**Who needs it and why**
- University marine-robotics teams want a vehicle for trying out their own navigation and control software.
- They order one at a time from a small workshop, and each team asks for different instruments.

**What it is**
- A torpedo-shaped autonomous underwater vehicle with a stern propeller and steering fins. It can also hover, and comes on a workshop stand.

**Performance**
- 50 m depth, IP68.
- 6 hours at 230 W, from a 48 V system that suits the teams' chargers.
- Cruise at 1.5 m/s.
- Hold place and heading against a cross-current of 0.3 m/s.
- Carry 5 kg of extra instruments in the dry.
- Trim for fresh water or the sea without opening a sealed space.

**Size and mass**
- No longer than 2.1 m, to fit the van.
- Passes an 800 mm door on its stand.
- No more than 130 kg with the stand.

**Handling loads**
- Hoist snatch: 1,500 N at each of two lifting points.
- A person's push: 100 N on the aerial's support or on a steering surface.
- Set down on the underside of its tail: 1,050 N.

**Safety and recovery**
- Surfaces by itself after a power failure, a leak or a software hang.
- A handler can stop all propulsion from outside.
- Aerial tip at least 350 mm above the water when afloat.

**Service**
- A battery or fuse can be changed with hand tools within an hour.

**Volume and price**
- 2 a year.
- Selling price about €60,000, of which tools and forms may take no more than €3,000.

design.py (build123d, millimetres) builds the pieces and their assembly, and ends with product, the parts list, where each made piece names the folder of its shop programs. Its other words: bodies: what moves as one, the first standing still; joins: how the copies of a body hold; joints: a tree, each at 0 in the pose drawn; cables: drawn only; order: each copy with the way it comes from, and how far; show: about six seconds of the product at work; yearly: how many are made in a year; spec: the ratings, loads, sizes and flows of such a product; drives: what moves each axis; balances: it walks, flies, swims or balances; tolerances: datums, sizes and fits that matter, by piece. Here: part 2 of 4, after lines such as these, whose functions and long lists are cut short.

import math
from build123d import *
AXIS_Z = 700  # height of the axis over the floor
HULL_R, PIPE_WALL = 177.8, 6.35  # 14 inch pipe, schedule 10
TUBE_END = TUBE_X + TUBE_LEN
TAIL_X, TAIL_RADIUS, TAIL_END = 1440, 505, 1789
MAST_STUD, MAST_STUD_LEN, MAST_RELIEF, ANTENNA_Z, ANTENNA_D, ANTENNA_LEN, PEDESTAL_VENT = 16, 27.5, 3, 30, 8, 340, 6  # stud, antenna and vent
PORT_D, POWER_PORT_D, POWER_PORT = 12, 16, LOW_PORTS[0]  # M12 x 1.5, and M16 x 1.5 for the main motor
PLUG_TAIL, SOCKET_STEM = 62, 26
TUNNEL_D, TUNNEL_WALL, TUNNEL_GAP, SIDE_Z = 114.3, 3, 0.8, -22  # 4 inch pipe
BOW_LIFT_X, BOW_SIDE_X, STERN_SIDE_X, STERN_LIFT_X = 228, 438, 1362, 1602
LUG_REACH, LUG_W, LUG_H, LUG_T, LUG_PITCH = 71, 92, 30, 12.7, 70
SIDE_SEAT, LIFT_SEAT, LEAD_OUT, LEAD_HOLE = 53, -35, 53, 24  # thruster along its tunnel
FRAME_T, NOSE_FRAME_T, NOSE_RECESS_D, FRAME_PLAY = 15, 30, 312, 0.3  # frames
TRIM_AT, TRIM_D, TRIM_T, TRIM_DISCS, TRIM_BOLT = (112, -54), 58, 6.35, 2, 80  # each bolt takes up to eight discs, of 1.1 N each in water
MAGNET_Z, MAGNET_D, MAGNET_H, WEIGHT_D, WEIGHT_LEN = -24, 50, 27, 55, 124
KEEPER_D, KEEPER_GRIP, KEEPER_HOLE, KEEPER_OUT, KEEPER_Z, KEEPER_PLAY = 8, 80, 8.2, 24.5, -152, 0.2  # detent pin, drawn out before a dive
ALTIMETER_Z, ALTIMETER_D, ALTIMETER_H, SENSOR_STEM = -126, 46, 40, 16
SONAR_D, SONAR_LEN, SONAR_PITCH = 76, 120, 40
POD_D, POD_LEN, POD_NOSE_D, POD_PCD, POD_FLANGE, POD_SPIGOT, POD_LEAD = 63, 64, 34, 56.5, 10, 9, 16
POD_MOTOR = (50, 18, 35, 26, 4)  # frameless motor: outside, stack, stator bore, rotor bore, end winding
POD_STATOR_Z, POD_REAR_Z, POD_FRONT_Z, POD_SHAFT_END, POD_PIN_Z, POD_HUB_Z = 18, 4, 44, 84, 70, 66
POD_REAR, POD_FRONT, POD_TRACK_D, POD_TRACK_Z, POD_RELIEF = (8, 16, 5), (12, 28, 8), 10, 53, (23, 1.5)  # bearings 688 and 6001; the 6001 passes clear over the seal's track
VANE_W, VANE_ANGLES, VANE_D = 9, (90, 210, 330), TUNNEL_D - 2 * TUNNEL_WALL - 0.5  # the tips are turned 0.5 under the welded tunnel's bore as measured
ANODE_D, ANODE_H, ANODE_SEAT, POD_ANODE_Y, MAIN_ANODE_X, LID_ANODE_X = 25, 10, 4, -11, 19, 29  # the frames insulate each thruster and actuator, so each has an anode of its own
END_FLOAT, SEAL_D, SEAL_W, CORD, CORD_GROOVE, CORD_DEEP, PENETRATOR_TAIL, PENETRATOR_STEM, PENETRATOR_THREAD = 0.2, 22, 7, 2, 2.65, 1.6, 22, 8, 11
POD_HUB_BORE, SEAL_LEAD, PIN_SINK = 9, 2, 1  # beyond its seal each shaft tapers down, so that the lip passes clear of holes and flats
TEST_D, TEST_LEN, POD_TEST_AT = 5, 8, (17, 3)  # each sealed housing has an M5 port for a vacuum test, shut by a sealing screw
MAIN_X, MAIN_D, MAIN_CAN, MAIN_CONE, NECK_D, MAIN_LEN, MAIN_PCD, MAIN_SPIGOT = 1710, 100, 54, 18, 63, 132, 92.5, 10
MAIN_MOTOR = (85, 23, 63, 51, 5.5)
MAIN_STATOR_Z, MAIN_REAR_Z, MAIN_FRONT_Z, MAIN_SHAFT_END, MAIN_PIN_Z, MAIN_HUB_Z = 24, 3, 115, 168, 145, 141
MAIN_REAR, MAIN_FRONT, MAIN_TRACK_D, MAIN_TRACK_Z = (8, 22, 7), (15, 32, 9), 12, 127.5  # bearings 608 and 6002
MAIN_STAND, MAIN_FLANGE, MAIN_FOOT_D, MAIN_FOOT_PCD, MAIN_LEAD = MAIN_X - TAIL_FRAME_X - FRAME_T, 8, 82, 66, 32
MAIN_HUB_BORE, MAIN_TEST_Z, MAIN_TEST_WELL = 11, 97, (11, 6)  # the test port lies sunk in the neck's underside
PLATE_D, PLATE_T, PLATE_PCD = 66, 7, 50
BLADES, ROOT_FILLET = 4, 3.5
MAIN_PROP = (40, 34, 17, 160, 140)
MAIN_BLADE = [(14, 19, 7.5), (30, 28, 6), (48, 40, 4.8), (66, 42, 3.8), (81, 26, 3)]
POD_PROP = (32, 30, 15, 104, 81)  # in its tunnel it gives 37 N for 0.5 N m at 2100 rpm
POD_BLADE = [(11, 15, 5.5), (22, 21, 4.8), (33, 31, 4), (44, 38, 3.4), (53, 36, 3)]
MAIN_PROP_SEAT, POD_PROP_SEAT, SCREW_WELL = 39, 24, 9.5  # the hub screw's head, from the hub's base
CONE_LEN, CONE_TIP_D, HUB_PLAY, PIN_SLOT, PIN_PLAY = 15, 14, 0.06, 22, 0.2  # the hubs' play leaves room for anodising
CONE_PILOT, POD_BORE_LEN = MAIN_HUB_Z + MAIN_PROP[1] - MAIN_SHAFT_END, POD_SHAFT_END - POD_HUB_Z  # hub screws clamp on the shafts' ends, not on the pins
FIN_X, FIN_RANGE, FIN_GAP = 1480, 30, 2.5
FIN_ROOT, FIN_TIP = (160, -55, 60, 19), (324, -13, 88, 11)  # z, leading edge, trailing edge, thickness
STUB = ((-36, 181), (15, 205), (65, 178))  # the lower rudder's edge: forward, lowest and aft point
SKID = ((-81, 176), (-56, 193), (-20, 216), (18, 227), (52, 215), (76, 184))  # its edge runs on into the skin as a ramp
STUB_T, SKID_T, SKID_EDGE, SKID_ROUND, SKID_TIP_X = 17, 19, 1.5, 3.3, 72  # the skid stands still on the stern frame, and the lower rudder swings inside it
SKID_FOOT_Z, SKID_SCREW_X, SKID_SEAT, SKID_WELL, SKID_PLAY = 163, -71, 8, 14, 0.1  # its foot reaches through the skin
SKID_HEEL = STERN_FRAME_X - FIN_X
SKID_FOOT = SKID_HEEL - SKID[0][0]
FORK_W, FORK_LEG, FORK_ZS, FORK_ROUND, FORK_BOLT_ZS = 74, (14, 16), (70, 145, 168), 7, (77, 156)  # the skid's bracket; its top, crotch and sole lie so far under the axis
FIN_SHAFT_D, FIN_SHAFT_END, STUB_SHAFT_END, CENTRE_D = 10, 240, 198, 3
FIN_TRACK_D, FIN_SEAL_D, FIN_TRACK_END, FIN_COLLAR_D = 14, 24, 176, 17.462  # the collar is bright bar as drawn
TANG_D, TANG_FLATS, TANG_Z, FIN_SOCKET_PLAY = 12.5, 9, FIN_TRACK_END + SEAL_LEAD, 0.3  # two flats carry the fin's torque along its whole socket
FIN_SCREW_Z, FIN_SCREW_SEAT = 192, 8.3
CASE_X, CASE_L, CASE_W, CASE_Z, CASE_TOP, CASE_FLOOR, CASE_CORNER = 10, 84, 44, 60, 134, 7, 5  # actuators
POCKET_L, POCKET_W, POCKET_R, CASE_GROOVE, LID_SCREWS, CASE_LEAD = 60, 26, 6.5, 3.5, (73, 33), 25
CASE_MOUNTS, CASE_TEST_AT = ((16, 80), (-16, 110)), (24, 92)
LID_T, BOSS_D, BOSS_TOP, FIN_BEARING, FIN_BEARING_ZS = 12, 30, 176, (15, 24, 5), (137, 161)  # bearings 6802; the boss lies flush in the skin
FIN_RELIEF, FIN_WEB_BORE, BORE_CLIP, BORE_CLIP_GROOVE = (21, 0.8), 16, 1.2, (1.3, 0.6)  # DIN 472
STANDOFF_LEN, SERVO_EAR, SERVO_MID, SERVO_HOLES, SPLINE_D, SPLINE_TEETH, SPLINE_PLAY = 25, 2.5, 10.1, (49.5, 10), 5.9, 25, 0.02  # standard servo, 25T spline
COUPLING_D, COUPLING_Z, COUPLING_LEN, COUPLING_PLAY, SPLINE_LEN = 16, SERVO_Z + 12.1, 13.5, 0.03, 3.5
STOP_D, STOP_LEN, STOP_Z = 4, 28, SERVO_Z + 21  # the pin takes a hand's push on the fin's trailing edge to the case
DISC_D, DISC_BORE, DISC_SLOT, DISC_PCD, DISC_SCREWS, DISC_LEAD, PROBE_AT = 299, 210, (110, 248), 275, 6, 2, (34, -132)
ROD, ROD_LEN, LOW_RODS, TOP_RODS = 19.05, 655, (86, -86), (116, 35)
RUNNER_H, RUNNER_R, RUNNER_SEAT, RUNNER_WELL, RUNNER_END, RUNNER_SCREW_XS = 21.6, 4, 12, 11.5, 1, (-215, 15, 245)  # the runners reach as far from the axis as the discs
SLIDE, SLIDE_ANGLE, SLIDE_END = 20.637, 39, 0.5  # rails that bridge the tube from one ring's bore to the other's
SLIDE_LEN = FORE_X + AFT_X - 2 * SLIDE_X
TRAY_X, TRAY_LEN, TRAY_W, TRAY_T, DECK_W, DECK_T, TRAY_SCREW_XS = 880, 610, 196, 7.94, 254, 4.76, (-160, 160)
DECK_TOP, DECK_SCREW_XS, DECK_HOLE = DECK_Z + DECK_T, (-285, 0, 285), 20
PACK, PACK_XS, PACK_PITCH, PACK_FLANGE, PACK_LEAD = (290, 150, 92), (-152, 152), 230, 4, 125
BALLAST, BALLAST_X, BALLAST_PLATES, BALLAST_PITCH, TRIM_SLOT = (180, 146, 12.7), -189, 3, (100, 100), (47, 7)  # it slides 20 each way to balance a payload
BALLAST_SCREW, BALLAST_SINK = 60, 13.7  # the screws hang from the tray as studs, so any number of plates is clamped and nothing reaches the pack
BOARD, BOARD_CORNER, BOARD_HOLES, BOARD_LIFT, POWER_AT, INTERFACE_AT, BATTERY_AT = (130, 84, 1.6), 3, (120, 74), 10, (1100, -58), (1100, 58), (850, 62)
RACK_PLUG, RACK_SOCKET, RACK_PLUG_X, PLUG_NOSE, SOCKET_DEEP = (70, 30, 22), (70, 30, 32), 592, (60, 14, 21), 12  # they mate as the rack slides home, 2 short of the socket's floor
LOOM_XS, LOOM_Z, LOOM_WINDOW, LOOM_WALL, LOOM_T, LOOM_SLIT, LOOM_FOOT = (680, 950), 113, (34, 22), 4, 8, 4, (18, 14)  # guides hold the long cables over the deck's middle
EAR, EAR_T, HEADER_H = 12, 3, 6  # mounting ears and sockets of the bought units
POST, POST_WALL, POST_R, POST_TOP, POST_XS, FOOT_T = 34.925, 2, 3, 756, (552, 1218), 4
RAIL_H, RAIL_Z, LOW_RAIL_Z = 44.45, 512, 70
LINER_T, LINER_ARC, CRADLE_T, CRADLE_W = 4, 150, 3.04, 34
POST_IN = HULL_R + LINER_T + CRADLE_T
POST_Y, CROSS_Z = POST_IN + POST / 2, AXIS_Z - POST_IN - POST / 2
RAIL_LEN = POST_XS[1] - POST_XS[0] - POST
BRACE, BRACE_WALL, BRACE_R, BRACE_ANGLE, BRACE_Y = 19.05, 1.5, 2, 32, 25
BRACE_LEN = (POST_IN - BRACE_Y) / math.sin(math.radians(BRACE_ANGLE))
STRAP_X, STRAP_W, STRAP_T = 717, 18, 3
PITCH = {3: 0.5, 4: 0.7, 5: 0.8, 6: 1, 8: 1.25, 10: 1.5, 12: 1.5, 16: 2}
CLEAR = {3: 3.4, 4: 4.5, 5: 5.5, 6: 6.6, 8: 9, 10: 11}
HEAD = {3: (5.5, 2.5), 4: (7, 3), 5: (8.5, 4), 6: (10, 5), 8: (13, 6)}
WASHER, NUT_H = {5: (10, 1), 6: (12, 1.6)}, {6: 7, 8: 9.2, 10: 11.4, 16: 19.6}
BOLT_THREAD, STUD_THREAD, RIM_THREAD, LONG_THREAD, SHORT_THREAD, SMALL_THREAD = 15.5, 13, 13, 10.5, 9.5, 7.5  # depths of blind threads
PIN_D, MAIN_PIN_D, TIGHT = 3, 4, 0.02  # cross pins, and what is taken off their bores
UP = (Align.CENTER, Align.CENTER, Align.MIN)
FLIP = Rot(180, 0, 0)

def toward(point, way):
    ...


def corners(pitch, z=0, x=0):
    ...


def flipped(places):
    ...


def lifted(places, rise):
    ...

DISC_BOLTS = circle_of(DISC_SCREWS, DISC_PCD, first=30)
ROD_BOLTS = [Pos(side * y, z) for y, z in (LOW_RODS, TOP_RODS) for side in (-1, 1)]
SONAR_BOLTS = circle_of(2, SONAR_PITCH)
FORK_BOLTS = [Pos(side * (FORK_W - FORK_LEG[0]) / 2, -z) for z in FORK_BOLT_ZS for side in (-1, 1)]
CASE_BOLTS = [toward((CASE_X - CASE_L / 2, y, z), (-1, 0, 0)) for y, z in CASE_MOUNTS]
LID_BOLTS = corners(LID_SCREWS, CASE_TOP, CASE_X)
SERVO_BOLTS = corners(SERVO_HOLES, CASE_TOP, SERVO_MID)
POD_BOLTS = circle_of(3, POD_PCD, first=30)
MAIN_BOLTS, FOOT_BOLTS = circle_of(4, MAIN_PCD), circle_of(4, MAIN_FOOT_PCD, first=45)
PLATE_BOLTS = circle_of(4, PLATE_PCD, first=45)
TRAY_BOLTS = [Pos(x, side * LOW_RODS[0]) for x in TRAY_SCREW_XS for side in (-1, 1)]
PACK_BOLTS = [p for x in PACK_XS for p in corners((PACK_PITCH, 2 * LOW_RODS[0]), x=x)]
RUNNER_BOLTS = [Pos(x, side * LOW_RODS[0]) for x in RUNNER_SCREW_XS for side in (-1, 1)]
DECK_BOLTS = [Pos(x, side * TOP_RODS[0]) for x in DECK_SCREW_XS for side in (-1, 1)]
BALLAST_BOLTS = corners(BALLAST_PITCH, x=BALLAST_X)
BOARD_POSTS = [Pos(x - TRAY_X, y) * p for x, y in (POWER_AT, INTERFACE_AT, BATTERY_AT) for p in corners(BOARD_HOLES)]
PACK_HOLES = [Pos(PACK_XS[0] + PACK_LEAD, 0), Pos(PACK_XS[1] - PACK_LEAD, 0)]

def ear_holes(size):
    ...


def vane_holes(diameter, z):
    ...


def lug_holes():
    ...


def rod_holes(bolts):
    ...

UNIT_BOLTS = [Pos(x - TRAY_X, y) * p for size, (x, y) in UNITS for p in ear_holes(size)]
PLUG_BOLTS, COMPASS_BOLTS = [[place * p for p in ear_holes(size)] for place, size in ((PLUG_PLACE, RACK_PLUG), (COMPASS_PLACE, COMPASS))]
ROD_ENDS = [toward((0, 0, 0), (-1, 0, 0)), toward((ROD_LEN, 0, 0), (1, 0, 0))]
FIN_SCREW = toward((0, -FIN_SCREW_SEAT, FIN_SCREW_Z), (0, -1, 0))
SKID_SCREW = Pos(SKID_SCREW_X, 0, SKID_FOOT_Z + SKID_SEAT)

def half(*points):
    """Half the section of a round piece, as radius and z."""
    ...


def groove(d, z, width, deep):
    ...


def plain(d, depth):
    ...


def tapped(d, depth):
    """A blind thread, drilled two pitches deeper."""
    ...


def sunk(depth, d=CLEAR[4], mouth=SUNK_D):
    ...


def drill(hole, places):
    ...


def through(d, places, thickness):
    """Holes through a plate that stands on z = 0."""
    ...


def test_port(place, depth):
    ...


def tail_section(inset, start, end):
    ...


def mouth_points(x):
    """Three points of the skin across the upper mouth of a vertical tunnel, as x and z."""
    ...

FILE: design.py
def tunnel_outline(x):
    """How a tunnel's ends follow the skin, across and along it. A side tunnel has no x."""
    with BuildSketch() as outline:
        if x is None:
            with Locations((-SIDE_Z, 0)):
                Circle(HULL_R)
        else:
            fore, middle, aft = mouth_points(x)
            with BuildLine():
                ThreePointArc(fore, middle, aft)
                Polyline(aft, (aft[0] + 1, aft[1]), (aft[0] + 1, 0))
                Polyline(fore, (fore[0] - 1, fore[1]), (fore[0] - 1, 0))
                mirror(about=Plane.XZ)
            make_face()
    return outline.sketch


def lead_hole(seat):
    return toward((0, TUNNEL_D / 2, seat - LEAD_OUT), (0, 1, 0))


def tunnel(x, seat):
    with BuildPart() as tube:
        with BuildSketch():
            Circle(TUNNEL_D / 2)
            Circle(TUNNEL_D / 2 - TUNNEL_WALL, mode=Mode.SUBTRACT)
        extrude(amount=HULL_R + 5, both=True)
        with BuildSketch(Plane.YZ if x is None else Plane.XZ):
            add(tunnel_outline(x))
        extrude(amount=TUNNEL_D, both=True, mode=Mode.INTERSECT)
        drill(plain(CLEAR[4], 2 * TUNNEL_WALL), vane_holes(TUNNEL_D, seat - POD_FLANGE / 2))
        drill(plain(LEAD_HOLE, 2 * TUNNEL_WALL), [lead_hole(seat)])
    return tube.part


def make_side_tunnel():
    return tunnel(None, SIDE_SEAT)


def make_bow_vertical_tunnel():
    return tunnel(BOW_LIFT_X, LIFT_SEAT)


def make_stern_vertical_tunnel():
    return tunnel(STERN_LIFT_X, LIFT_SEAT)


def make_tunnel_lug():
    with BuildPart() as lug:
        with BuildSketch():
            with Locations((LUG_REACH - LUG_H / 2, 0)):
                RectangleRounded(LUG_H, LUG_W, 2)
            Circle(TUNNEL_D / 2 + 0.05, mode=Mode.SUBTRACT)
        extrude(amount=LUG_T)
        drill(tapped(6, BOLT_THREAD), lug_holes())
    return lug.part


# Thrusters

def make_thruster_housing():
    outside, stack, _, _, winding = POD_MOTOR
    stator, shoulder, floor = outside / 2 + 0.025, POD_STATOR_Z + stack, POD_STATOR_Z + stack + winding + 2
    seat, seat_end, seal = POD_FRONT[1] / 2, POD_FRONT_Z + POD_FRONT[2], POD_LEN - SEAL_W
    relief, web = POD_RELIEF[0] / 2, seat_end + POD_RELIEF[1]  # clear of the inner ring
    with BuildPart() as housing:
        with BuildSketch(Plane.XZ):
            with BuildLine():
                Polyline((POD_NOSE_D / 2, POD_LEN), (SEAL_D / 2 + 0.4, POD_LEN), (SEAL_D / 2, POD_LEN - 1), (SEAL_D / 2, seal), (8, seal), (8, web), (relief, web), (relief, seat_end),
                         (seat, seat_end), (seat, floor + 0.5), (seat + 0.5, floor), (stator - 0.8, floor), (stator - 0.8, shoulder), (stator, shoulder),
                         (stator, 1.5), (stator + 0.5, 0), (POD_D / 2, 0), (POD_D / 2, shoulder))
                TangentArc((POD_D / 2, shoulder), (POD_NOSE_D / 2, POD_LEN), tangent=(0, 1))
            make_face()
        revolve(axis=Axis.Z)
        drill(tapped(3, SMALL_THREAD), flipped(POD_BOLTS))
    return housing.part


def spigot_cap(outside, back, bore, spigot, bearing, bearing_z):
    """Half section of an end cap: flange, spigot and the seat of the rear bearing."""
    seat, plug = bearing[1] / 2, bore / 2 - 0.025
    return half((0, -back), (outside / 2, -back), (outside / 2, 0), (plug, 0), (plug, spigot - 1), (plug - 0.4, spigot), (seat + 0.3, spigot), (seat, spigot - 0.3),
                (seat, bearing_z), (seat - 1.5, bearing_z), (seat - 1.5, bearing_z - 1.5), (0, bearing_z - 1.5))


def vane_outline():
    with BuildSketch() as outline:
        Circle(POD_D / 2)
        for angle in VANE_ANGLES:
            Rectangle(VANE_D, VANE_W, align=(Align.MIN, Align.CENTER), rotation=angle)
        fillet(outline.vertices().sort_by_distance((0, 0, 0))[:2 * len(VANE_ANGLES)], 7)
    return outline.sketch


POD_PENETRATOR = Pos(0, POD_LEAD, -POD_FLANGE) * FLIP
POD_ANODE = Pos(0, POD_ANODE_Y, -POD_FLANGE) * FLIP
POD_TEST = Pos(*POD_TEST_AT, -POD_FLANGE) * FLIP
GROOVE_Z = 3  # an end cap's O-ring groove, from its flange


def make_thruster_cap():
    with BuildPart() as cap:
        revolve(spigot_cap(VANE_D, POD_FLANGE, POD_MOTOR[0], POD_SPIGOT, POD_REAR, POD_REAR_Z - END_FLOAT), Axis.Z)
        revolve(groove(POD_MOTOR[0], GROOVE_Z, CORD_GROOVE, CORD_DEEP), Axis.Z, mode=Mode.SUBTRACT)
        extrude(vane_outline(), 2 * POD_FLANGE, both=True, mode=Mode.INTERSECT)
        drill(plain(CLEAR[3], POD_FLANGE + 1), POD_BOLTS)
        drill(plain(10, PENETRATOR_THREAD), [POD_PENETRATOR])  # M10
        drill(plain(10 - PITCH[10], POD_FLANGE + POD_SPIGOT + 1), [POD_PENETRATOR])
        drill(tapped(4, LONG_THREAD), vane_holes(VANE_D, -POD_FLANGE / 2))
        drill(tapped(4, SMALL_THREAD), [POD_ANODE])
        test_port(POD_TEST, POD_FLANGE + POD_SPIGOT + 1)
    return cap.part


def cross_hole(d, z):
    return toward((d / 2, 0, z), (1, 0, 0))


def rotor_seat(motor, stator_z):
    """Outline of what a rotor is bonded on, with its collar."""
    seat, start, stop = motor[3] / 2 - 0.02, stator_z - 2, stator_z + motor[1] + 2
    return [(seat - 0.5, start), (seat, start + 0.5), (seat, stop), (seat + 1.5, stop), (seat + 1.5, stop + 2)]


def pin_mouths(d, z):
    return [Rot(0, 0, turn) * cross_hole(d, z) for turn in (180, 0)]


def motor_shaft(rear, rear_z, middle, front, front_z, track_d, track_z, hub_bore, hub_z, end, pin_z, pin_d):
    """The seal's track is hard chromed; it is thinner than the front bearing's seat, and thicker than the propeller's."""
    tail, seat, track, hub = rear[0] / 2, front[0] / 2, track_d / 2, (hub_bore - HUB_PLAY) / 2
    with BuildPart() as shaft:
        revolve(half((0, rear_z), (tail - 0.4, rear_z), (tail, rear_z + 0.4), (tail, rear_z + rear[2]), (tail + 1.2, rear_z + rear[2]), (tail + 1.2, middle[0][1]), *middle,
                     (seat, front_z), (seat, track_z - 0.5), (seat - 0.5, track_z), (track, track_z), (track, hub_z - SEAL_LEAD), (hub, hub_z),
                     (hub, end - 0.5), (hub - 0.5, end), (0, end)), Axis.Z)
        drill(tapped(5, SHORT_THREAD), [Pos(0, 0, end)])
        drill(sunk(2 * hub, pin_d - TIGHT, pin_d + PIN_SINK), pin_mouths(2 * hub, pin_z))
    return shaft.part


def make_thruster_shaft():
    rotor, shoulder = rotor_seat(POD_MOTOR, POD_STATOR_Z), POD_FRONT[0] / 2 + 1.5
    middle = [*rotor, (shoulder, rotor[-1][1]), (shoulder, POD_FRONT_Z)]
    return motor_shaft(POD_REAR, POD_REAR_Z, middle, POD_FRONT, POD_FRONT_Z, POD_TRACK_D, POD_TRACK_Z, POD_HUB_BORE, POD_HUB_Z, POD_SHAFT_END, POD_PIN_Z, PIN_D)


MAIN_CLIP_Z, CLIP_GROOVE = MAIN_FRONT_Z + MAIN_FRONT[2], (1.1, 0.35)  # DIN 471
MAIN_SHAFT_D, ROTOR_HUB_BORE, ROTOR_HUB_Z, ROTOR_HUB_END = 19.05, 16, MAIN_STATOR_Z - 2, MAIN_STATOR_Z + MAIN_MOTOR[1] + 4
ROTOR_HUB_SEAT = ROTOR_HUB_BORE + 0.05  # shrunk on


def make_main_shaft():
    seat, bar = ROTOR_HUB_SEAT / 2, MAIN_SHAFT_D / 2
    middle = [(seat - 0.5, ROTOR_HUB_Z), (seat, ROTOR_HUB_Z + 1.5), (seat, ROTOR_HUB_END), (bar, ROTOR_HUB_END), (bar, MAIN_FRONT_Z)]
    with BuildPart() as shaft:
        add(motor_shaft(MAIN_REAR, MAIN_REAR_Z, middle, MAIN_FRONT, MAIN_FRONT_Z, MAIN_TRACK_D, MAIN_TRACK_Z, MAIN_HUB_BORE, MAIN_HUB_Z, MAIN_SHAFT_END, MAIN_PIN_Z, MAIN_PIN_D))
        revolve(groove(MAIN_FRONT[0], MAIN_CLIP_Z, *CLIP_GROOVE), Axis.Z, mode=Mode.SUBTRACT)
    return shaft.part


def make_rotor_hub():
    bore = ROTOR_HUB_BORE / 2
    with BuildPart() as hub:
        revolve(half((bore, ROTOR_HUB_Z), *rotor_seat(MAIN_MOTOR, MAIN_STATOR_Z), (bore + 0.5, ROTOR_HUB_END), (bore, ROTOR_HUB_END - 0.5)), Axis.Z)
    return hub.part


MAIN_TEST = toward((0, MAIN_TEST_WELL[1] - NECK_D / 2, MAIN_TEST_Z), (0, -1, 0))


def make_main_housing():
    outside, stack, _, _, winding = MAIN_MOTOR
    stator, shoulder, floor, seat = outside / 2 + 0.025, MAIN_STATOR_Z + stack, MAIN_STATOR_Z + stack + winding + 2.5, MAIN_FRONT[1] / 2
    with BuildPart() as housing:
        revolve(half((stator + 0.5, 0), (MAIN_D / 2, 0), (MAIN_D / 2, MAIN_CAN), (NECK_D / 2, MAIN_CAN + MAIN_CONE), (NECK_D / 2, MAIN_LEN), (seat + 0.5, MAIN_LEN),
                     (seat, MAIN_LEN - 1.5), (seat, MAIN_FRONT_Z), (seat - 3.5, MAIN_FRONT_Z), (seat - 3.5, floor), (stator - 1.2, floor), (stator - 1.2, shoulder),
                     (stator, shoulder), (stator, 1.5)), Axis.Z)
        drill(tapped(4, LONG_THREAD), flipped(MAIN_BOLTS) + lifted(PLATE_BOLTS, MAIN_LEN))
        drill(plain(*MAIN_TEST_WELL), lifted([MAIN_TEST], MAIN_TEST_WELL[1]))
        test_port(MAIN_TEST, NECK_D / 4)
    return housing.part


MAIN_PENETRATOR, MAIN_ANODE = [Pos(x, 0, -MAIN_STAND) * FLIP for x in (-MAIN_LEAD, MAIN_ANODE_X)]


def make_main_cap():
    with BuildPart() as cap:
        revolve(spigot_cap(MAIN_D, MAIN_STAND, MAIN_MOTOR[0], MAIN_SPIGOT, MAIN_REAR, MAIN_REAR_Z - END_FLOAT), Axis.Z)
        revolve(groove(MAIN_MOTOR[0], GROOVE_Z, CORD_GROOVE, CORD_DEEP), Axis.Z, mode=Mode.SUBTRACT)
        revolve(groove(MAIN_D, -MAIN_STAND, MAIN_STAND - MAIN_FLANGE, (MAIN_D - MAIN_FOOT_D) / 2), Axis.Z, mode=Mode.SUBTRACT)
        drill(plain(CLEAR[4], MAIN_FLANGE + 1), MAIN_BOLTS)
        drill(tapped(6, BOLT_THREAD), flipped(lifted(FOOT_BOLTS, -MAIN_STAND)))
        drill(tapped(4, SMALL_THREAD), [MAIN_ANODE])
        drill(plain(10, PENETRATOR_THREAD), [MAIN_PENETRATOR])  # M10
        drill(plain(10 - PITCH[10], MAIN_STAND + MAIN_SPIGOT + 1), [MAIN_PENETRATOR])
    return cap.part


PLATE_TOP, PLATE_GROOVE_Z = MAIN_LEN + PLATE_T, MAIN_LEN - 5


def make_seal_plate():
    plug, end, seal = MAIN_FRONT[1] / 2 - 0.025, MAIN_CLIP_Z + 0.1, PLATE_TOP - SEAL_W
    with BuildPart() as plate:
        revolve(half((12, end), (plug - 0.4, end), (plug, end + 1), (plug, MAIN_LEN), (PLATE_D / 2, MAIN_LEN), (PLATE_D / 2, PLATE_TOP - 1), (PLATE_D / 2 - 1, PLATE_TOP),
                     (SEAL_D / 2 + 0.4, PLATE_TOP), (SEAL_D / 2, PLATE_TOP - 1), (SEAL_D / 2, seal), (8, seal), (8, seal - 3), (12, seal - 3)), Axis.Z)
        revolve(groove(MAIN_FRONT[1], PLATE_GROOVE_Z, CORD_GROOVE, CORD_DEEP), Axis.Z, mode=Mode.SUBTRACT)
        drill(sunk(PLATE_T + 1), lifted(PLATE_BOLTS, PLATE_TOP))
    return plate.part


def blade_section(r, chord, thickness, plane, pitch):
    """Alike both ways, for the propeller runs astern too."""
    with BuildSketch(Plane.YZ.offset(r).shift_origin((r, 0, plane)).rotated((math.degrees(math.atan2(pitch, 2 * math.pi * r)), 0, 0))) as section:
        with BuildLine():
            Spline(*[(chord / 2 * math.sin(k * math.pi / 6), thickness / 2 * math.cos(k * math.pi / 6)) for k in range(12)], periodic=True)
        make_face()
    return section.sketch


def propeller(prop, sections, pin_z, pin_d):
    hub_d, length, plane, diameter, pitch = prop
    with BuildPart() as blade:  # right-handed and of even pitch
        loft([blade_section(*section, plane, pitch) for section in sections])
        Cylinder(diameter / 2, length, align=UP, rotation=(0, 0, 180), mode=Mode.INTERSECT)
    with BuildPart() as screw:
        Cylinder(hub_d / 2, length, align=UP, rotation=(0, 0, 180 / BLADES))
        with PolarLocations(0, BLADES):
            add(blade.part)
        fillet([e for e in screw.edges().filter_by(GeomType.BSPLINE) if abs(math.hypot((e @ 0.5).X, (e @ 0.5).Y) - hub_d / 2) < 0.01], ROOT_FILLET)
        with BuildSketch():
            SlotOverall(PIN_SLOT, pin_d + PIN_PLAY)
        extrude(amount=pin_z + pin_d / 2 + PIN_PLAY, mode=Mode.SUBTRACT)
    return screw.part


def make_main_propeller():
    bore, length = MAIN_HUB_BORE / 2, MAIN_PROP[1]
    with BuildPart() as screw:
        add(propeller(MAIN_PROP, MAIN_BLADE, MAIN_PIN_Z - MAIN_HUB_Z, MAIN_PIN_D))
        revolve(half((0, 0), (bore + 0.4, 0), (bore, 0.4), (bore, length), (0, length)), Axis.Z, mode=Mode.SUBTRACT)
    return screw.part


def make_tunnel_propeller():
    bore, length, floor = POD_HUB_BORE / 2, POD_PROP[1], POD_BORE_LEN
    with BuildPart() as screw:
        add(propeller(POD_PROP, POD_BLADE, POD_PIN_Z - POD_HUB_Z, PIN_D))
        fillet(screw.edges().group_by(Axis.Z)[-1], 2)
        revolve(half((0, 0), (bore + 0.4, 0), (bore, 0.4), (bore, floor), (CLEAR[5] / 2, floor), (CLEAR[5] / 2, POD_PROP_SEAT), (SCREW_WELL / 2, POD_PROP_SEAT),
                     (SCREW_WELL / 2, length), (0, length)), Axis.Z, mode=Mode.SUBTRACT)
    return screw.part


def make_hub_cone():
    """Its pilot is screwed down on the main shaft's end; it keeps the propeller on the drive pin."""
    hub, pilot, seat = MAIN_PROP[0] / 2, (MAIN_HUB_BORE - HUB_PLAY) / 2, MAIN_PROP_SEAT - MAIN_PROP[1]
    with BuildPart() as cone:
        with BuildSketch(Plane.XZ):
            with BuildLine():
                Polyline((CONE_TIP_D / 2, CONE_LEN), (SCREW_WELL / 2, CONE_LEN), (SCREW_WELL / 2, seat), (CLEAR[5] / 2, seat), (CLEAR[5] / 2, -CONE_PILOT), (pilot - 0.4, -CONE_PILOT),
                         (pilot, 0.4 - CONE_PILOT), (pilot, 0), (hub, 0))
                TangentArc((hub, 0), (CONE_TIP_D / 2, CONE_LEN), tangent=(0, 1))
            make_face()
        revolve(axis=Axis.Z)
    return cone.part


# Fins and their actuators

def foil(z, lead, trail, thickness):
    """A symmetric NACA section with a blunt trailing edge."""
    ts = (0.01, 0.04, 0.1, 0.2, 0.3, 0.45, 0.6, 0.8, 1)
    side = [(lead + t * (trail - lead), 5 * thickness * (0.2969 * t**0.5 - 0.126 * t - 0.3516 * t**2 + 0.2843 * t**3 - 0.1015 * t**4) + 0.6 * t) for t in ts]
    with BuildSketch(Plane.XY.offset(z)) as section:
        with BuildLine():
            outline = Spline(*side[::-1], (lead, 0), *[(x, -y) for x, y in side])
            Line(outline @ 1, outline @ 0)
        make_face()
    return section.sketch


def under_fin():
    """The hull's outline with the gap that a fin's root keeps."""
    with BuildSketch(Plane.XZ) as outline:
        with Locations((-FIN_X, 0)):
            add(tail_section(-FIN_GAP, TUBE_END, TAIL_END))
    return outline.sketch


def socket_outline():
    """The screw draws the fin's wall down on one flat, so the play lies at the other."""
    with BuildSketch(Plane.XY.offset(FIN_ROOT[0])) as outline:
        Circle((TANG_D + FIN_SOCKET_PLAY) / 2)
        with Locations((0, -TANG_FLATS / 2)):
            Rectangle(2 * TANG_D, TANG_FLATS + FIN_SOCKET_PLAY, align=(Align.CENTER, Align.MIN), mode=Mode.INTERSECT)
    return outline.sketch


def shaft_socket(end):
    extrude(socket_outline(), end - FIN_ROOT[0] + 0.5, mode=Mode.SUBTRACT)
    drill(sunk(2, TANG_FLATS - 1, TANG_D - 1), [Pos(0, 0, TANG_Z + 0.5) * FLIP])  # lead-in
    drill(sunk(FIN_SCREW_SEAT), [FIN_SCREW])


def make_fin():
    with BuildPart() as fin:
        loft([foil(*FIN_ROOT), foil(*FIN_TIP)])
        extrude(under_fin(), STUB_T, both=True, mode=Mode.SUBTRACT)
        shaft_socket(FIN_SHAFT_END)
    return fin.part


def stub_outline():
    with BuildSketch(Plane.XZ) as outline:
        with BuildLine():
            ThreePointArc(*STUB)
            Polyline(STUB[2], (STUB[2][0], FIN_ROOT[0]), (STUB[0][0], FIN_ROOT[0]), STUB[0])
        make_face()
    return outline.sketch


def make_stub_rudder():
    with BuildPart() as stub:
        extrude(stub_outline(), STUB_T / 2, both=True)
        extrude(under_fin(), STUB_T, both=True, mode=Mode.SUBTRACT)
        shaft_socket(STUB_SHAFT_END)
    return stub.part


def skid_outline():
    heel, rudder = (SKID_HEEL, STUB[0][1]), Edge.make_three_point_arc(*STUB)
    with BuildSketch() as room:
        with Locations(rudder.arc_center):
            Circle(rudder.radius + FIN_GAP)
        with Locations((STUB[1][0], STUB[2][1])):
            Rectangle(2 * HULL_R, HULL_R, align=(Align.CENTER, Align.MIN), mode=Mode.INTERSECT)
    with BuildSketch(Plane.XZ) as outline:
        with BuildLine():
            Spline(*SKID)
            Polyline(SKID[-1], (SKID_TIP_X, STUB[2][1]), STUB[2], STUB[0], heel, (SKID_HEEL, SKID_FOOT_Z), (SKID[0][0], SKID_FOOT_Z), SKID[0])
        make_face()
        fillet(outline.vertices().sort_by_distance(heel)[0], SKID_ROUND)
        add(room.sketch, mode=Mode.SUBTRACT)
    return outline.sketch


def make_rudder_skid():
    with BuildPart() as skid:
        extrude(skid_outline(), (SKID_T - SKID_PLAY) / 2, both=True)
        chamfer(skid.edges().filter_by(GeomType.BSPLINE), SKID_EDGE)
        drill(plain(CLEAR[8], SKID_SEAT + 1), [SKID_SCREW])
        drill(plain(SKID_WELL, SKID_FOOT), lifted([SKID_SCREW], SKID_FOOT))
    return skid.part


FORK_THREAD = toward((0, -SKID_FOOT_Z, SKID_HEEL - SKID_SCREW_X), (0, -1, 0))


def fork_outline():
    top, crotch, sole = FORK_ZS
    with BuildSketch() as outline:
        with Locations((0, -sole)):
            Rectangle(FORK_W, sole - top, align=(Align.CENTER, Align.MIN))
        with Locations((0, -crotch)):
            RectangleRounded(FORK_W - 2 * FORK_LEG[0], crotch, FORK_ROUND, align=(Align.CENTER, Align.MIN), mode=Mode.SUBTRACT)
    return outline.sketch


def make_skid_bracket():
    """Its legs spread the skid's load over the stern frame, on each side of the lower actuator's screws; z runs forward from the frame."""
    with BuildPart() as bracket:
        extrude(fork_outline(), SKID_FOOT)
        with Locations((0, FORK_ROUND - FORK_ZS[1], FORK_LEG[1])):
            Box(2 * FORK_W, FORK_ZS[1], SKID_FOOT, align=(Align.CENTER, Align.MIN, Align.MIN), mode=Mode.SUBTRACT)
        with Locations((0, -SKID_FOOT_Z, 0)):
            Box(SKID_T, SKID_T, SKID_FOOT, align=(Align.CENTER, Align.MAX, Align.MIN), mode=Mode.SUBTRACT)  # the groove keys the skid's foot
        chamfer(bracket.edges().filter_by(Axis.Z).group_by(Axis.Y)[0], 0.5)
        through(6, FORK_BOLTS[:2], FORK_LEG[1])  # M6
        drill(tapped(6, BOLT_THREAD), flipped(FORK_BOLTS[2:]))
        drill(plain(8, SKID_FOOT_Z - FORK_ZS[1] + 1), [FORK_THREAD])  # M8
    return bracket.part


def case_outline(z, inset=0):
    with BuildSketch(Plane.XY.offset(z)) as outline:
        with Locations((CASE_X, 0)):
            RectangleRounded(CASE_L - 2 * inset, CASE_W - 2 * inset, CASE_CORNER - inset)
    return outline.sketch


def pocket_outline(z, out=0):
    with BuildSketch(Plane.XY.offset(z)) as outline:
        with Locations((CASE_X, 0)):
            RectangleRounded(POCKET_L + 2 * out, POCKET_W + 2 * out, POCKET_R + out)
    return outline.sketch


CASE_PENETRATOR = Pos(CASE_LEAD, 0, CASE_Z) * FLIP
CASE_TEST = toward((CASE_TEST_AT[0], CASE_W / 2, CASE_TEST_AT[1]), (0, 1, 0))


def make_actuator_case():
    with BuildPart() as case:
        extrude(case_outline(CASE_Z), CASE_TOP - CASE_Z)
        extrude(pocket_outline(CASE_TOP, CASE_GROOVE + CORD_GROOVE / 2), -CORD_DEEP, mode=Mode.SUBTRACT)  # O-ring groove
        extrude(pocket_outline(CASE_TOP, CASE_GROOVE - CORD_GROOVE / 2), -CORD_DEEP)
        extrude(pocket_outline(CASE_Z + CASE_FLOOR), CASE_TOP, mode=Mode.SUBTRACT)
        drill(tapped(4, LONG_THREAD), LID_BOLTS)
        drill(tapped(5, LONG_THREAD), CASE_BOLTS)
        drill(plain(10, CASE_FLOOR + 1), [CASE_PENETRATOR])  # M10
        drill(plain(TEST_D, CASE_W / 2), [CASE_TEST])  # M5
    return case.part


FIN_CLIP_Z, FIN_WEB_Z = FIN_BEARING_ZS[0] - BORE_CLIP_GROOVE[0], FIN_BEARING_ZS[1] + FIN_BEARING[2] + 0.1
LID_ANODE = Pos(LID_ANODE_X, 0, CASE_TOP + LID_T)


def make_actuator_lid():
    seat, seal, way = FIN_BEARING[1] / 2, BOSS_TOP - SEAL_W, FIN_WEB_BORE / 2
    clip, relief, web = seat + BORE_CLIP_GROOVE[1], FIN_RELIEF[0] / 2, FIN_WEB_Z + FIN_RELIEF[1]
    with BuildPart() as lid:
        extrude(case_outline(CASE_TOP), LID_T)
        with Locations((0, 0, CASE_TOP)):
            Cylinder(BOSS_D / 2, BOSS_TOP - CASE_TOP, align=UP)
        revolve(half((0, CASE_TOP), (seat + 0.4, CASE_TOP), (seat, CASE_TOP + 0.4), (seat, FIN_CLIP_Z), (clip, FIN_CLIP_Z), (clip, FIN_BEARING_ZS[0]), (seat, FIN_BEARING_ZS[0]),
                     (seat, FIN_WEB_Z), (relief, FIN_WEB_Z), (relief, web), (way, web), (way, seal), (FIN_SEAL_D / 2, seal), (FIN_SEAL_D / 2, BOSS_TOP - 0.4),
                     (FIN_SEAL_D / 2 + 0.4, BOSS_TOP), (0, BOSS_TOP)), Axis.Z, mode=Mode.SUBTRACT)
        through(CLEAR[4], LID_BOLTS, LID_T)
        drill(tapped(3, SMALL_THREAD), flipped(SERVO_BOLTS))
        drill(tapped(4, SMALL_THREAD), [LID_ANODE])
    return lid.part

FIN_SHAFT_Z, FIN_SHAFT_TAP = COUPLING_Z + SPLINE_LEN + 0.5, toward((0, -TANG_FLATS / 2, FIN_SCREW_Z), (0, -1, 0))
FIN_COLLAR_ZS, FIN_SEAT_ZS = (FIN_BEARING_ZS[0] + FIN_BEARING[2], FIN_BEARING_ZS[1]), (FIN_BEARING_ZS[0] - 0.5, FIN_BEARING_ZS[1] + FIN_BEARING[2] + 0.5)


def actuator_shaft(end):
    """It steps down from the bearings' seats to the seal's track, and again to the tang that carries the fin."""
    r, seat, collar, track, tang = FIN_SHAFT_D / 2, FIN_BEARING[0] / 2, FIN_COLLAR_D / 2, FIN_TRACK_D / 2, TANG_D / 2
    (low, high), (start, stop) = FIN_COLLAR_ZS, FIN_SEAT_ZS
    with BuildPart() as shaft:
        revolve(half((0, FIN_SHAFT_Z), (r - 0.5, FIN_SHAFT_Z), (r, FIN_SHAFT_Z + 0.5), (r, start), (seat - 0.5, start), (seat, start + 0.5), (seat, low), (collar, low), (collar, high),
                     (seat, high), (seat, stop - 0.5), (track, stop), (track, FIN_TRACK_END), (tang, TANG_Z), (tang, end - 2), (tang - 0.8, end),
                     (CENTRE_D / 2, end), (0, end - CENTRE_D / 2 / math.tan(math.radians(30)))), Axis.Z)
        with Locations((0, 0, TANG_Z)), PolarLocations(TANG_FLATS / 2, 2, start_angle=90):
            Box(TANG_D, TANG_D, end, align=(Align.MIN, Align.CENTER, Align.MIN), mode=Mode.SUBTRACT)
        drill(plain(STOP_D - TIGHT, FIN_SHAFT_D + 1), [cross_hole(FIN_SHAFT_D, STOP_Z)])
        drill(plain(4, TANG_FLATS + 1), [FIN_SHAFT_TAP])  # M4
    return shaft.part


def make_fin_shaft():
    return actuator_shaft(FIN_SHAFT_END)


def make_stub_shaft():
    return actuator_shaft(STUB_SHAFT_END)


def spline_points(play=0):
    return [((SPLINE_D / 2 + play - 0.3 * (k % 2)) * math.cos(math.pi * k / SPLINE_TEETH), (SPLINE_D / 2 + play - 0.3 * (k % 2)) * math.sin(math.pi * k / SPLINE_TEETH)) for k in range(2 * SPLINE_TEETH)]


def make_servo_coupling():
    with BuildPart() as coupling:
        Cylinder(COUPLING_D / 2, COUPLING_LEN, align=UP)
        chamfer(coupling.edges().filter_by(GeomType.CIRCLE), 0.4)
        drill(plain(FIN_SHAFT_D + COUPLING_PLAY, COUPLING_LEN - SPLINE_LEN), [Pos(0, 0, COUPLING_LEN)])
        with BuildSketch():
            Polygon(*spline_points(SPLINE_PLAY), align=None)
        extrude(amount=COUPLING_LEN, mode=Mode.SUBTRACT)
        drill(plain(STOP_D - TIGHT, COUPLING_D + 1), [cross_hole(COUPLING_D, STOP_Z - COUPLING_Z)])
    return coupling.part


# Rack

PROBE_HOLE = Pos(*PROBE_AT)


def make_rack_disc():
    with BuildPart() as disc:
        with BuildSketch():
            Circle(DISC_D / 2)
            Circle(DISC_BORE / 2, mode=Mode.SUBTRACT)
            RectangleRounded(*DISC_SLOT, 12, mode=Mode.SUBTRACT)
        extrude(amount=FRAME_T)
        chamfer(disc.edges().filter_by(GeomType.CIRCLE).group_by(SortBy.RADIUS)[-1].sort_by(Axis.Z)[0], DISC_LEAD)
        through(CLEAR[6], DISC_BOLTS + ROD_BOLTS, FRAME_T)
        through(4, [PROBE_HOLE], FRAME_T)  # M4
    return disc.part


def rack_rod(d, bolts):
    with BuildPart() as rod:
        Box(ROD_LEN, ROD, ROD, align=(Align.MIN, Align.CENTER, Align.CENTER))
        drill(tapped(6, BOLT_THREAD), ROD_ENDS)
        drill(plain(d, ROD + 1), rod_holes(bolts))  # tapped through
    return rod.part


def make_lower_rack_rod():
    with BuildPart() as rod:
        add(rack_rod(6, TRAY_BOLTS + PACK_BOLTS))
        drill(plain(5, ROD + 1), rod_holes(RUNNER_BOLTS))  # M5
    return rod.part


RUNNER_HOLES = [Pos(p.position.X, 0, -RUNNER_H / 2) * FLIP for p in rod_holes(RUNNER_BOLTS)]


def make_rack_runner():
    """Under a lower rod: its rounded outer edge slides on the hull's rail, and keeps all metal off the rings' sealing bores."""
    with BuildPart() as runner:
        with BuildSketch(Plane.YZ.offset(RUNNER_END)):
            RectangleRounded(ROD, RUNNER_H, RUNNER_R)
        extrude(amount=ROD_LEN - 2 * RUNNER_END)
        drill(plain(CLEAR[6], RUNNER_H + 1), RUNNER_HOLES)  # wide, for acetal grows more than the rod
        drill(plain(RUNNER_WELL, RUNNER_H - RUNNER_SEAT), RUNNER_HOLES)
    return runner.part


def make_rack_rail():
    with BuildPart() as rail:
        Box(SLIDE_LEN, SLIDE, SLIDE, align=(Align.MIN, Align.CENTER, Align.CENTER))
    return rail.part


def make_upper_rack_rod():
    return rack_rod(4, DECK_BOLTS)


def make_battery_tray():
    with BuildPart() as tray:
        with BuildSketch():
            RectangleRounded(TRAY_LEN, TRAY_W, 5)
        extrude(amount=TRAY_T)
        through(CLEAR[6], TRAY_BOLTS + PACK_BOLTS, TRAY_T)
        through(6, BALLAST_BOLTS, TRAY_T)  # M6
        drill(sunk(TRAY_T, 6, BALLAST_SINK), lifted(BALLAST_BOLTS, TRAY_T))
    return tray.part


def make_deck():
    with BuildPart() as deck:
        with BuildSketch():
            RectangleRounded(TRAY_LEN, DECK_W, 5)
        extrude(amount=DECK_T)
        through(CLEAR[4], DECK_BOLTS, DECK_T)
        through(DECK_HOLE, PACK_HOLES, DECK_T)
        through(4, UNIT_BOLTS + PLUG_BOLTS, DECK_T)  # M4
        through(3, BOARD_POSTS, DECK_T)  # M3
    return deck.part


def make_loom_guide():
    """The cables are pressed in through the slit, and tied to the frame."""
    (wide, high), rise = LOOM_WINDOW, LOOM_Z - DECK_TOP
    with BuildPart() as guide:
        with BuildSketch(Plane.YZ):
            Rectangle(LOOM_FOOT[1], rise, align=(Align.CENTER, Align.MIN))
            with Locations((0, rise)):
                RectangleRounded(wide + 2 * LOOM_WALL, high + 2 * LOOM_WALL, 2 * LOOM_WALL)
                RectangleRounded(wide, high, LOOM_WALL, mode=Mode.SUBTRACT)
                Rectangle(LOOM_SLIT, high, align=(Align.CENTER, Align.MIN), mode=Mode.SUBTRACT)
        extrude(amount=LOOM_T / 2, both=True)
        with BuildSketch():
            RectangleRounded(LOOM_FOOT[0] + 2 * EAR, LOOM_FOOT[1], 3)
        extrude(amount=EAR_T)
        fillet(guide.edges().filter_by(Axis.Y).group_by(Axis.Z)[1].sort_by_distance((0, 0, 0))[:2], LOOM_WALL)
        through(CLEAR[4], ear_holes(LOOM_FOOT), EAR_T)
    return guide.part


def make_ballast_plate():
    with BuildPart() as plate:
        with BuildSketch():
            RectangleRounded(*BALLAST[:2], 8)
            with Locations(*corners(BALLAST_PITCH)):
                SlotOverall(*TRIM_SLOT, mode=Mode.SUBTRACT)
        extrude(amount=BALLAST[2])
    return plate.part


def bare_board():
    with BuildPart() as board:
        with BuildSketch():
            RectangleRounded(*BOARD[:2], BOARD_CORNER)
        extrude(amount=BOARD[2])
        through(3.2, corners(BOARD_HOLES), BOARD[2])
    return board.part


def make_battery_board():
    return bare_board()


def make_power_board():
    return bare_board()


def make_interface_board():
    return bare_board()


# Stand

def box_tube(w, h, wall, r, start, end):
    with BuildPart() as tube:
        with BuildSketch(Plane.XY.offset(start)):
            RectangleRounded(w, h, r)
            RectangleRounded(w - 2 * wall, h - 2 * wall, r - wall, mode=Mode.SUBTRACT)
        extrude(amount=end - start)
    return tube.part


def make_stand_post():
    return box_tube(POST, POST, POST_WALL, POST_R, 0, POST_TOP - 2 * FOOT_T)


def make_stand_rail():
    return box_tube(POST, RAIL_H, POST_WALL, POST_R, 0, RAIL_LEN)


def make_stand_cross_tube():
    return box_tube(POST, POST, POST_WALL, POST_R, 0, 2 * POST_IN)


def make_stand_brace():
    slope, w = math.tan(math.radians(BRACE_ANGLE)), BRACE
    with BuildPart() as brace:
        add(box_tube(BRACE, BRACE, BRACE_WALL, BRACE_R, -BRACE, BRACE_LEN + BRACE))
        with BuildSketch(Plane.XZ):
            Polygon((-w, -w * slope), (w, w * slope), (w, BRACE_LEN - w / slope), (-w, BRACE_LEN + w / slope), align=None)
        extrude(amount=BRACE, both=True, mode=Mode.INTERSECT)
    return brace.part


def band(radius, thickness, arc, width=CRADLE_W):
    """A strip rolled about x, hanging under it."""
    with BuildPart() as strip:
        with BuildSketch(Plane.XZ.rotated((-arc / 2, 0, 0))):
            with Locations((0, -radius - thickness / 2)):
                Rectangle(width, thickness)
        revolve(axis=Axis.X, revolution_arc=arc)
    return strip.part


def make_stand_cradle():
    return band(HULL_R + LINER_T, CRADLE_T, 180)


def make_stand_liner():
    return band(HULL_R, LINER_T, LINER_ARC)


# Bought parts

def make_strap():
    """Over the hull and down to both rails, under which its ends hook."""
    y, top, low = POST_Y + POST / 2, RAIL_Z + RAIL_H / 2 - AXIS_Z, RAIL_Z - RAIL_H / 2 - AXIS_Z
    turn = math.atan2(top, y) + math.acos(HULL_R / math.hypot(y, top))
    touch = (HULL_R * math.cos(turn), HULL_R * math.sin(turn))
    with BuildSketch(Plane.YZ) as inside:
        with BuildLine():
            ThreePointArc(touch, (0, HULL_R), (-touch[0], touch[1]))
            Polyline((-touch[0], touch[1]), (-y, top), (-y, low), (y, low), (y, top), touch)
        make_face()
    with BuildPart() as strap:
        with BuildSketch(Plane.YZ):
            add(inside.sketch_local)
            offset(amount=STRAP_T)
            add(inside.sketch_local, mode=Mode.SUBTRACT)
            with Locations((0, low)):
                Rectangle(2 * POST_IN, RAIL_H, mode=Mode.SUBTRACT)
        extrude(amount=STRAP_W / 2, both=True)
    return strap.part


def make_tube_plug():
    with BuildPart() as plug:
        with BuildSketch():
            RectangleRounded(POST, POST, POST_R)
        extrude(amount=FOOT_T)
        fillet(plug.edges().group_by(Axis.Z)[-1], 1.5)
        with BuildSketch():
            RectangleRounded(POST - 2 * POST_WALL + 0.08, POST - 2 * POST_WALL + 0.08, POST_R - POST_WALL + 0.04)
            RectangleRounded(POST - 4 * POST_WALL, POST - 4 * POST_WALL, 1, mode=Mode.SUBTRACT)
        extrude(amount=-13)
    return plug.part


def hexagon(flats, z, height, mode=Mode.ADD):
    with BuildPart() as prism:
        with BuildSketch(Plane.XY.offset(z)):
            RegularPolygon(flats / 2, 6, major_radius=False)
        extrude(amount=height)
    add(prism.part, mode=mode)


def shank(d, length):
    return [(0, -length), (0.38 * d, -length), (d / 2, 0.12 * d - length)]


def make_cap_screw(d, length, washer=False):
    """ISO 4762; with a captive washer, that bears on z = 0."""
    (head, key), (wide, thick) = HEAD[d], WASHER[d] if washer else (0, 0)
    seat = [(wide / 2, 0), (wide / 2, thick)] if washer else []
    with BuildPart() as screw:
        revolve(half(*shank(d, length - thick), (d / 2, 0), *seat, (head / 2, thick), (head / 2, thick + 0.9 * d), (0.45 * head, thick + d), (0, thick + d)), Axis.Z)
        hexagon(key, thick + 0.45 * d, d, Mode.SUBTRACT)
    return screw.part


def make_sunk_screw(length, d=4):
    head, key = 1.12 * d, HEAD[d - 1][1]
    with BuildPart() as screw:  # ISO 10642
        revolve(half(*shank(d, length), (d / 2, d / 2 - head), (head, 0), (0, 0)), Axis.Z)
        hexagon(key, -0.45 * d, d, Mode.SUBTRACT)
    return screw.part


def make_trim_bolt():
    with BuildPart() as bolt:  # ISO 4017 M8
        revolve(half(*shank(8, TRIM_BOLT), (4, 0), (0, 0)), Axis.Z)
        hexagon(13, 0, 5.3)
    return bolt.part


def make_washer(d):
    wide, thick = WASHER[d]
    with BuildPart() as washer:  # ISO 7089
        Cylinder(wide / 2, thick, align=UP)
        through(d + 0.4, [Pos()], thick)
    return washer.part


KEEPER_EYE_Z, KEEPER_RING, KEEPER_WIRE = 8.6, 25, 1.8


def make_keeper_pin():
    r, tip = KEEPER_D / 2, -KEEPER_GRIP - 8.5
    with BuildPart() as pin:
        revolve(half((0, tip), (r - 1.2, tip), (r, tip + 1.2), (r, 0), (6, 0), (6, 2.5), (0, 2.5)), Axis.Z)
        Box(r, KEEPER_D - 1, KEEPER_EYE_Z + 2.9, align=UP)
        drill(plain(2.8, KEEPER_D), [cross_hole(r, KEEPER_EYE_Z)])
        with Locations((r - 0.85, 0, -KEEPER_GRIP - 1.5)):
            Sphere(1.5)  # the sprung ball
    return pin.part


def make_keeper_ring():
    r = (KEEPER_RING - KEEPER_WIRE) / 2
    with BuildPart() as ring:
        with Locations((0, 0, KEEPER_EYE_Z + r)):
            Torus(r, KEEPER_WIRE / 2, rotation=(90, 0, 0))
    return ring.part


def make_button_screw(length):
    with BuildPart() as screw:  # ISO 7380 M4
        revolve(half(*shank(4, length), (2, 0), (3.8, 0), (3.8, 0.4), (3.2, 1.2), (1.6, 2.2), (0, 2.2)), Axis.Z)
        hexagon(2.5, 0.9, 2, Mode.SUBTRACT)
    return screw.part


def make_lock_nut(d, flats):
    with BuildPart() as nut:  # ISO 7040
        hexagon(flats, 0, NUT_H[d] * 0.75)
        Cylinder(0.47 * flats, NUT_H[d], align=UP)
        through(d, [Pos()], NUT_H[d])
    return nut.part


def make_pin(d, length):
    with BuildPart() as pin:
        Cylinder(d / 2, length, align=UP)
        chamfer(pin.edges().filter_by(GeomType.CIRCLE), d / 10)
    return pin.part


def make_standoff(length):
    with BuildPart() as standoff:
        hexagon(5.5, 0, length)
        revolve(half(*shank(3, 6), (1.5, 0), (0, 0)), Axis.Z)
        drill(plain(3, 7), [Pos(0, 0, length)])
    return standoff.part


def make_o_ring(bore, cord):
    with BuildPart() as ring:
        Torus((bore + cord) / 2, cord / 2)
    return ring.part


def make_case_o_ring():
    with BuildPart() as ring:  # as it lies in the case's groove
        path = pocket_outline(0, CASE_GROOVE).wire()
        with BuildSketch(Plane(origin=path @ 0, z_dir=path % 0)):
            Circle(CORD / 2)
        sweep(path=path)
    return ring.part


def make_bearing_ring(size, outer):
    bore, outside, width = size  # balls, cage and shields are one with the outer ring, and run in the inner ring's race
    split_r = bore / 2 + 0.16 * (outside - bore)
    inner, rim = (split_r + 0.2, outside / 2) if outer else (bore / 2, split_r)
    with BuildPart() as ring:
        revolve(half((inner, 0), (rim, 0), (rim, width), (inner, width)), Axis.Z)
        chamfer(ring.edges().filter_by(GeomType.CIRCLE).group_by(SortBy.RADIUS)[-1 if outer else 0], 0.3)
        with Locations((0, 0, width / 2)):
            Torus((bore + outside) / 4, 0.13 * (outside - bore) + (0 if outer else 0.1), mode=Mode.ADD if outer else Mode.SUBTRACT)
    return ring.part


def make_shaft_seal(d, outside=SEAL_D):
    """DIN 3760 sizes; the open side, at +z, faces the sea."""
    r, h = d / 2, (outside - d) / 2
    case = [(0.93, 0), (1, 0.1), (1, 0.9), (0.93, 1), (0.76, 1), (0.72, 0.95), (0.72, 0.28)]
    lip = [(0.3, 0.28), (0.25, 0.42), (0.3, 0.56), (0.36, 0.8), (0.3, 0.95), (0.23, 0.95), (0, 0.76), (0, 0.68), (0.2, 0.28), (0.22, 0)]
    with BuildPart() as seal:
        revolve(half(*[(r + a * h, b * SEAL_W) for a, b in case], *[(r + a * SEAL_W, b * SEAL_W) for a, b in lip]), Axis.Z)
    return seal.part


def make_circlip(outside, bore, gap, shift, thickness=1):
    with BuildPart() as clip:
        with BuildSketch():
            with Locations((0, max(shift, 0))):
                Circle(outside / 2)
            with Locations((0, min(shift, 0))):
                Circle(bore / 2, mode=Mode.SUBTRACT)
            Rectangle(gap, outside, align=(Align.CENTER, Align.MAX), mode=Mode.SUBTRACT)
        extrude(amount=thickness)
    return clip.part


def make_stator(motor):
    outside, stack, bore, _, _ = motor
    with BuildPart() as stator:
        with BuildSketch():
            Circle(outside / 2)
            Circle(bore / 2, mode=Mode.SUBTRACT)
            with PolarLocations(bore / 2, 18):
                Rectangle(2.4, 1.2, mode=Mode.SUBTRACT)
        extrude(amount=stack)
        chamfer(stator.edges().filter_by(GeomType.CIRCLE).group_by(SortBy.RADIUS)[-1], 0.3)
    return stator.part


def make_windings(motor):
    """Both end windings; the Hall sensors' board lies on the rear one."""
    outside, stack, bore, _, tall = motor
    inner, outer = bore / 2 + 1.3, outside / 2 - 0.4 * tall
    with BuildPart() as windings:
        revolve(half((inner, stack), (outer, stack), (outer, stack + tall - 1), (outer - 1, stack + tall), (inner + 1, stack + tall), (inner, stack + tall - 1)), Axis.Z)
        revolve(half((inner, 0), (outer, 0), (outer, -tall), (outer - 1, -tall), (outer - 1, -tall - 2), (inner - 0.8, -tall - 2), (inner - 0.8, -tall), (inner, -tall)), Axis.Z)
    return windings.part


def make_rotor(motor):
    _, stack, gap_d, bore, _ = motor
    with BuildPart() as rotor:
        with BuildSketch(Plane.XY.offset(-2)):
            Circle(gap_d / 2 - 0.6)
            Circle(bore / 2, mode=Mode.SUBTRACT)
            with PolarLocations(gap_d / 2 - 0.6, 20):
                Rectangle(4, 0.5, mode=Mode.SUBTRACT)  # between the magnets
        extrude(amount=stack + 4)
        chamfer(rotor.edges().filter_by(GeomType.CIRCLE).group_by(SortBy.RADIUS)[0], 0.3)
    return rotor.part


SERVO_UP, SERVO_DOWN, SERVO_L = 10, 26.7, 40.4


def make_servo_case():
    with BuildPart() as case:
        with BuildSketch(Plane.XY.offset(-SERVO_DOWN)):
            with Locations((SERVO_MID, 0)):
                RectangleRounded(SERVO_L, 20, 1)
        extrude(amount=SERVO_DOWN + SERVO_UP)
        with BuildSketch():
            with Locations((SERVO_MID, 0)):
                RectangleRounded(54.5, 20, 1.6)
        extrude(amount=SERVO_EAR)
        through(4.4, corners(SERVO_HOLES, x=SERVO_MID), SERVO_EAR)
        Cylinder(6.5, SERVO_UP + 1.6, align=UP)
        drill(plain(SPLINE_D + 0.4, 2), [Pos(0, 0, SERVO_UP + 1.6)])
    return case.part


def make_servo_output():
    with BuildPart() as output:
        with BuildSketch(Plane.XY.offset(SERVO_UP - 0.4)):
            Polygon(*spline_points(), align=None)
        extrude(amount=5.8)
    return output.part


def make_penetrator():
    with BuildPart() as penetrator:  # potted; its O-ring lies under the hexagon
        revolve(half(*shank(10, PENETRATOR_STEM), (5, 0), (6.5, 0), (6.5, PENETRATOR_TAIL - 5), (4.5, PENETRATOR_TAIL), (0, PENETRATOR_TAIL)), Axis.Z)
        hexagon(15, 0, 5)
    return penetrator.part


def port_fitting(*outside, d=PORT_D):
    """What screws into a port of the caps; its O-ring lies under the hexagon."""
    with BuildPart() as fitting:
        revolve(half(*shank(d, SOCKET_STEM), (d / 2, 0), (outside[0][0], 0), *outside), Axis.Z)
        hexagon(d + 6, 0, 6)
    return fitting.part


def make_bulkhead_connector(d=PORT_D):
    return port_fitting((d / 2 + 2, 25), (d / 2 + 1, 26), (0, 26), d=d)


def make_relief_valve():
    return port_fitting((8, 16), (3, 16), (3, 19), (7, 19), (7, 22), (0, 22))


def make_depth_sensor():
    return port_fitting((7, 14), (2, 14), (2, 12), (0, 12))


def make_vacuum_port():
    return port_fitting((6, 10), (9, 10), (9, 20), (0, 20))


def make_wet_plug(d=PORT_D):
    bore, sleeve = d / 2 + 2, d / 2 + 5
    with BuildPart() as plug:
        revolve(half((bore, 12), (sleeve, 12), (sleeve, 36), (bore, 38), (bore - 0.5, 50), (4.5, PLUG_TAIL), (0, PLUG_TAIL), (0, 26), (bore, 26)), Axis.Z)
    return plug.part


def make_dummy_plug():
    with BuildPart() as plug:
        revolve(half((8, 12), (11, 12), (11, 36), (8, 38), (7, 46), (0, 46), (0, 26), (8, 26)), Axis.Z)
    return plug.part


def make_anode():
    with BuildPart() as anode:
        revolve(half((3.3, 0), (20, 0), (17, 13), (6, 13), (6, 6), (3.3, 6)), Axis.Z)
    return anode.part


def make_small_anode():
    r = ANODE_D / 2
    with BuildPart() as anode:
        revolve(half((CLEAR[4] / 2, 0), (r, 0), (r - 2, ANODE_H), (4.5, ANODE_H), (4.5, ANODE_SEAT), (CLEAR[4] / 2, ANODE_SEAT)), Axis.Z)
    return anode.part


def make_grommet(hole, panel, bore):
    r = hole / 2
    with BuildPart() as grommet:
        revolve(half((bore / 2, 1.5), (r + 1.5, 1.5), (r + 2, 0), (r, 0), (r, -panel), (r + 0.8, -panel), (r - 0.8, -panel - 2.5), (bore / 2, -panel - 2.5)), Axis.Z)
    return grommet.part


def make_antenna():
    with BuildPart() as antenna:
        Cylinder(ANTENNA_D / 2, ANTENNA_LEN, align=UP)
    return antenna.part


def hung_unit(d, height):
    """A round unit that hangs under z = 0 by an M10 stem, through which its cable leaves."""
    with BuildPart() as unit:
        revolve(half((0, -height), (d / 2 - 1, -height), (d / 2, 1 - height), (d / 2, 0), (5, 0), (5, SENSOR_STEM), (0, SENSOR_STEM)), Axis.Z)
    return unit.part


def make_drop_magnet():
    return hung_unit(MAGNET_D, MAGNET_H)


def make_altimeter():
    return hung_unit(ALTIMETER_D, ALTIMETER_H)


def make_sonar():
    with BuildPart() as sonar:
        revolve(half((0, 0), (SONAR_D / 2, 0), (SONAR_D / 2, SONAR_LEN - 45), (SONAR_D / 2 - 6, SONAR_LEN - 42), (SONAR_D / 2 - 6, SONAR_LEN), (0, SONAR_LEN)), Axis.Z)
        fillet(sonar.edges().group_by(Axis.Z)[-1], 20)
        drill(plain(6, 17), flipped(SONAR_BOLTS))
    return sonar.part


def unit_case(size):
    """A case on a base with two ears."""
    length, width, height = size
    with BuildPart() as case:
        with BuildSketch():
            RectangleRounded(length + 2 * EAR, width, 3)
        extrude(amount=EAR_T)
        with BuildSketch():
            RectangleRounded(length, width, 3)
        extrude(amount=height)
        through(CLEAR[4], ear_holes(size), EAR_T)
    return case.part


def make_unit(size):
    """Its keyed sockets stand in a row on top."""
    with BuildPart() as unit:
        add(unit_case(size))
        with Locations((0, 0, size[2])):
            Box(size[0] - 10, 12, HEADER_H, align=UP)
    return unit.part


def make_rack_plug():
    with BuildPart() as plug:  # contacts and floating bushes are left out
        add(make_unit(RACK_PLUG))
        with BuildSketch(Plane.XZ.offset(-RACK_PLUG[1] / 2)):
            with Locations((0, RACK_PLUG[2] / 2)):
                RectangleRounded(*PLUG_NOSE[:2], 3)
        extrude(amount=-PLUG_NOSE[2])
        chamfer(plug.edges().group_by(Axis.Y)[-1], 1)
    return plug.part


def make_rack_socket():
    with BuildPart() as socket:
        add(unit_case(RACK_SOCKET))
        with BuildSketch(Plane.XY.offset(RACK_SOCKET[2])):
            RectangleRounded(*PLUG_NOSE[:2], 3)
        extrude(amount=-SOCKET_DEEP, mode=Mode.SUBTRACT)
        chamfer(socket.faces().sort_by(Axis.Z)[-1].inner_wires()[0].edges(), 2)
    return socket.part


def make_battery_pack():
    with BuildPart() as pack:
        with BuildSketch():
            RectangleRounded(*PACK[:2], 6)
        extrude(amount=PACK[2])
        with BuildSketch():
            with GridLocations(PACK_PITCH, 1, 2, 1):
                RectangleRounded(30, TRAY_W, 4)
        extrude(amount=PACK_FLANGE)
        with Locations((PACK_LEAD, 0, PACK[2])):
            Box(16, 16, HEADER_H, align=UP)
        through(CLEAR[6], corners((PACK_PITCH, 2 * LOW_RODS[0])), PACK_FLANGE)
    return pack.part
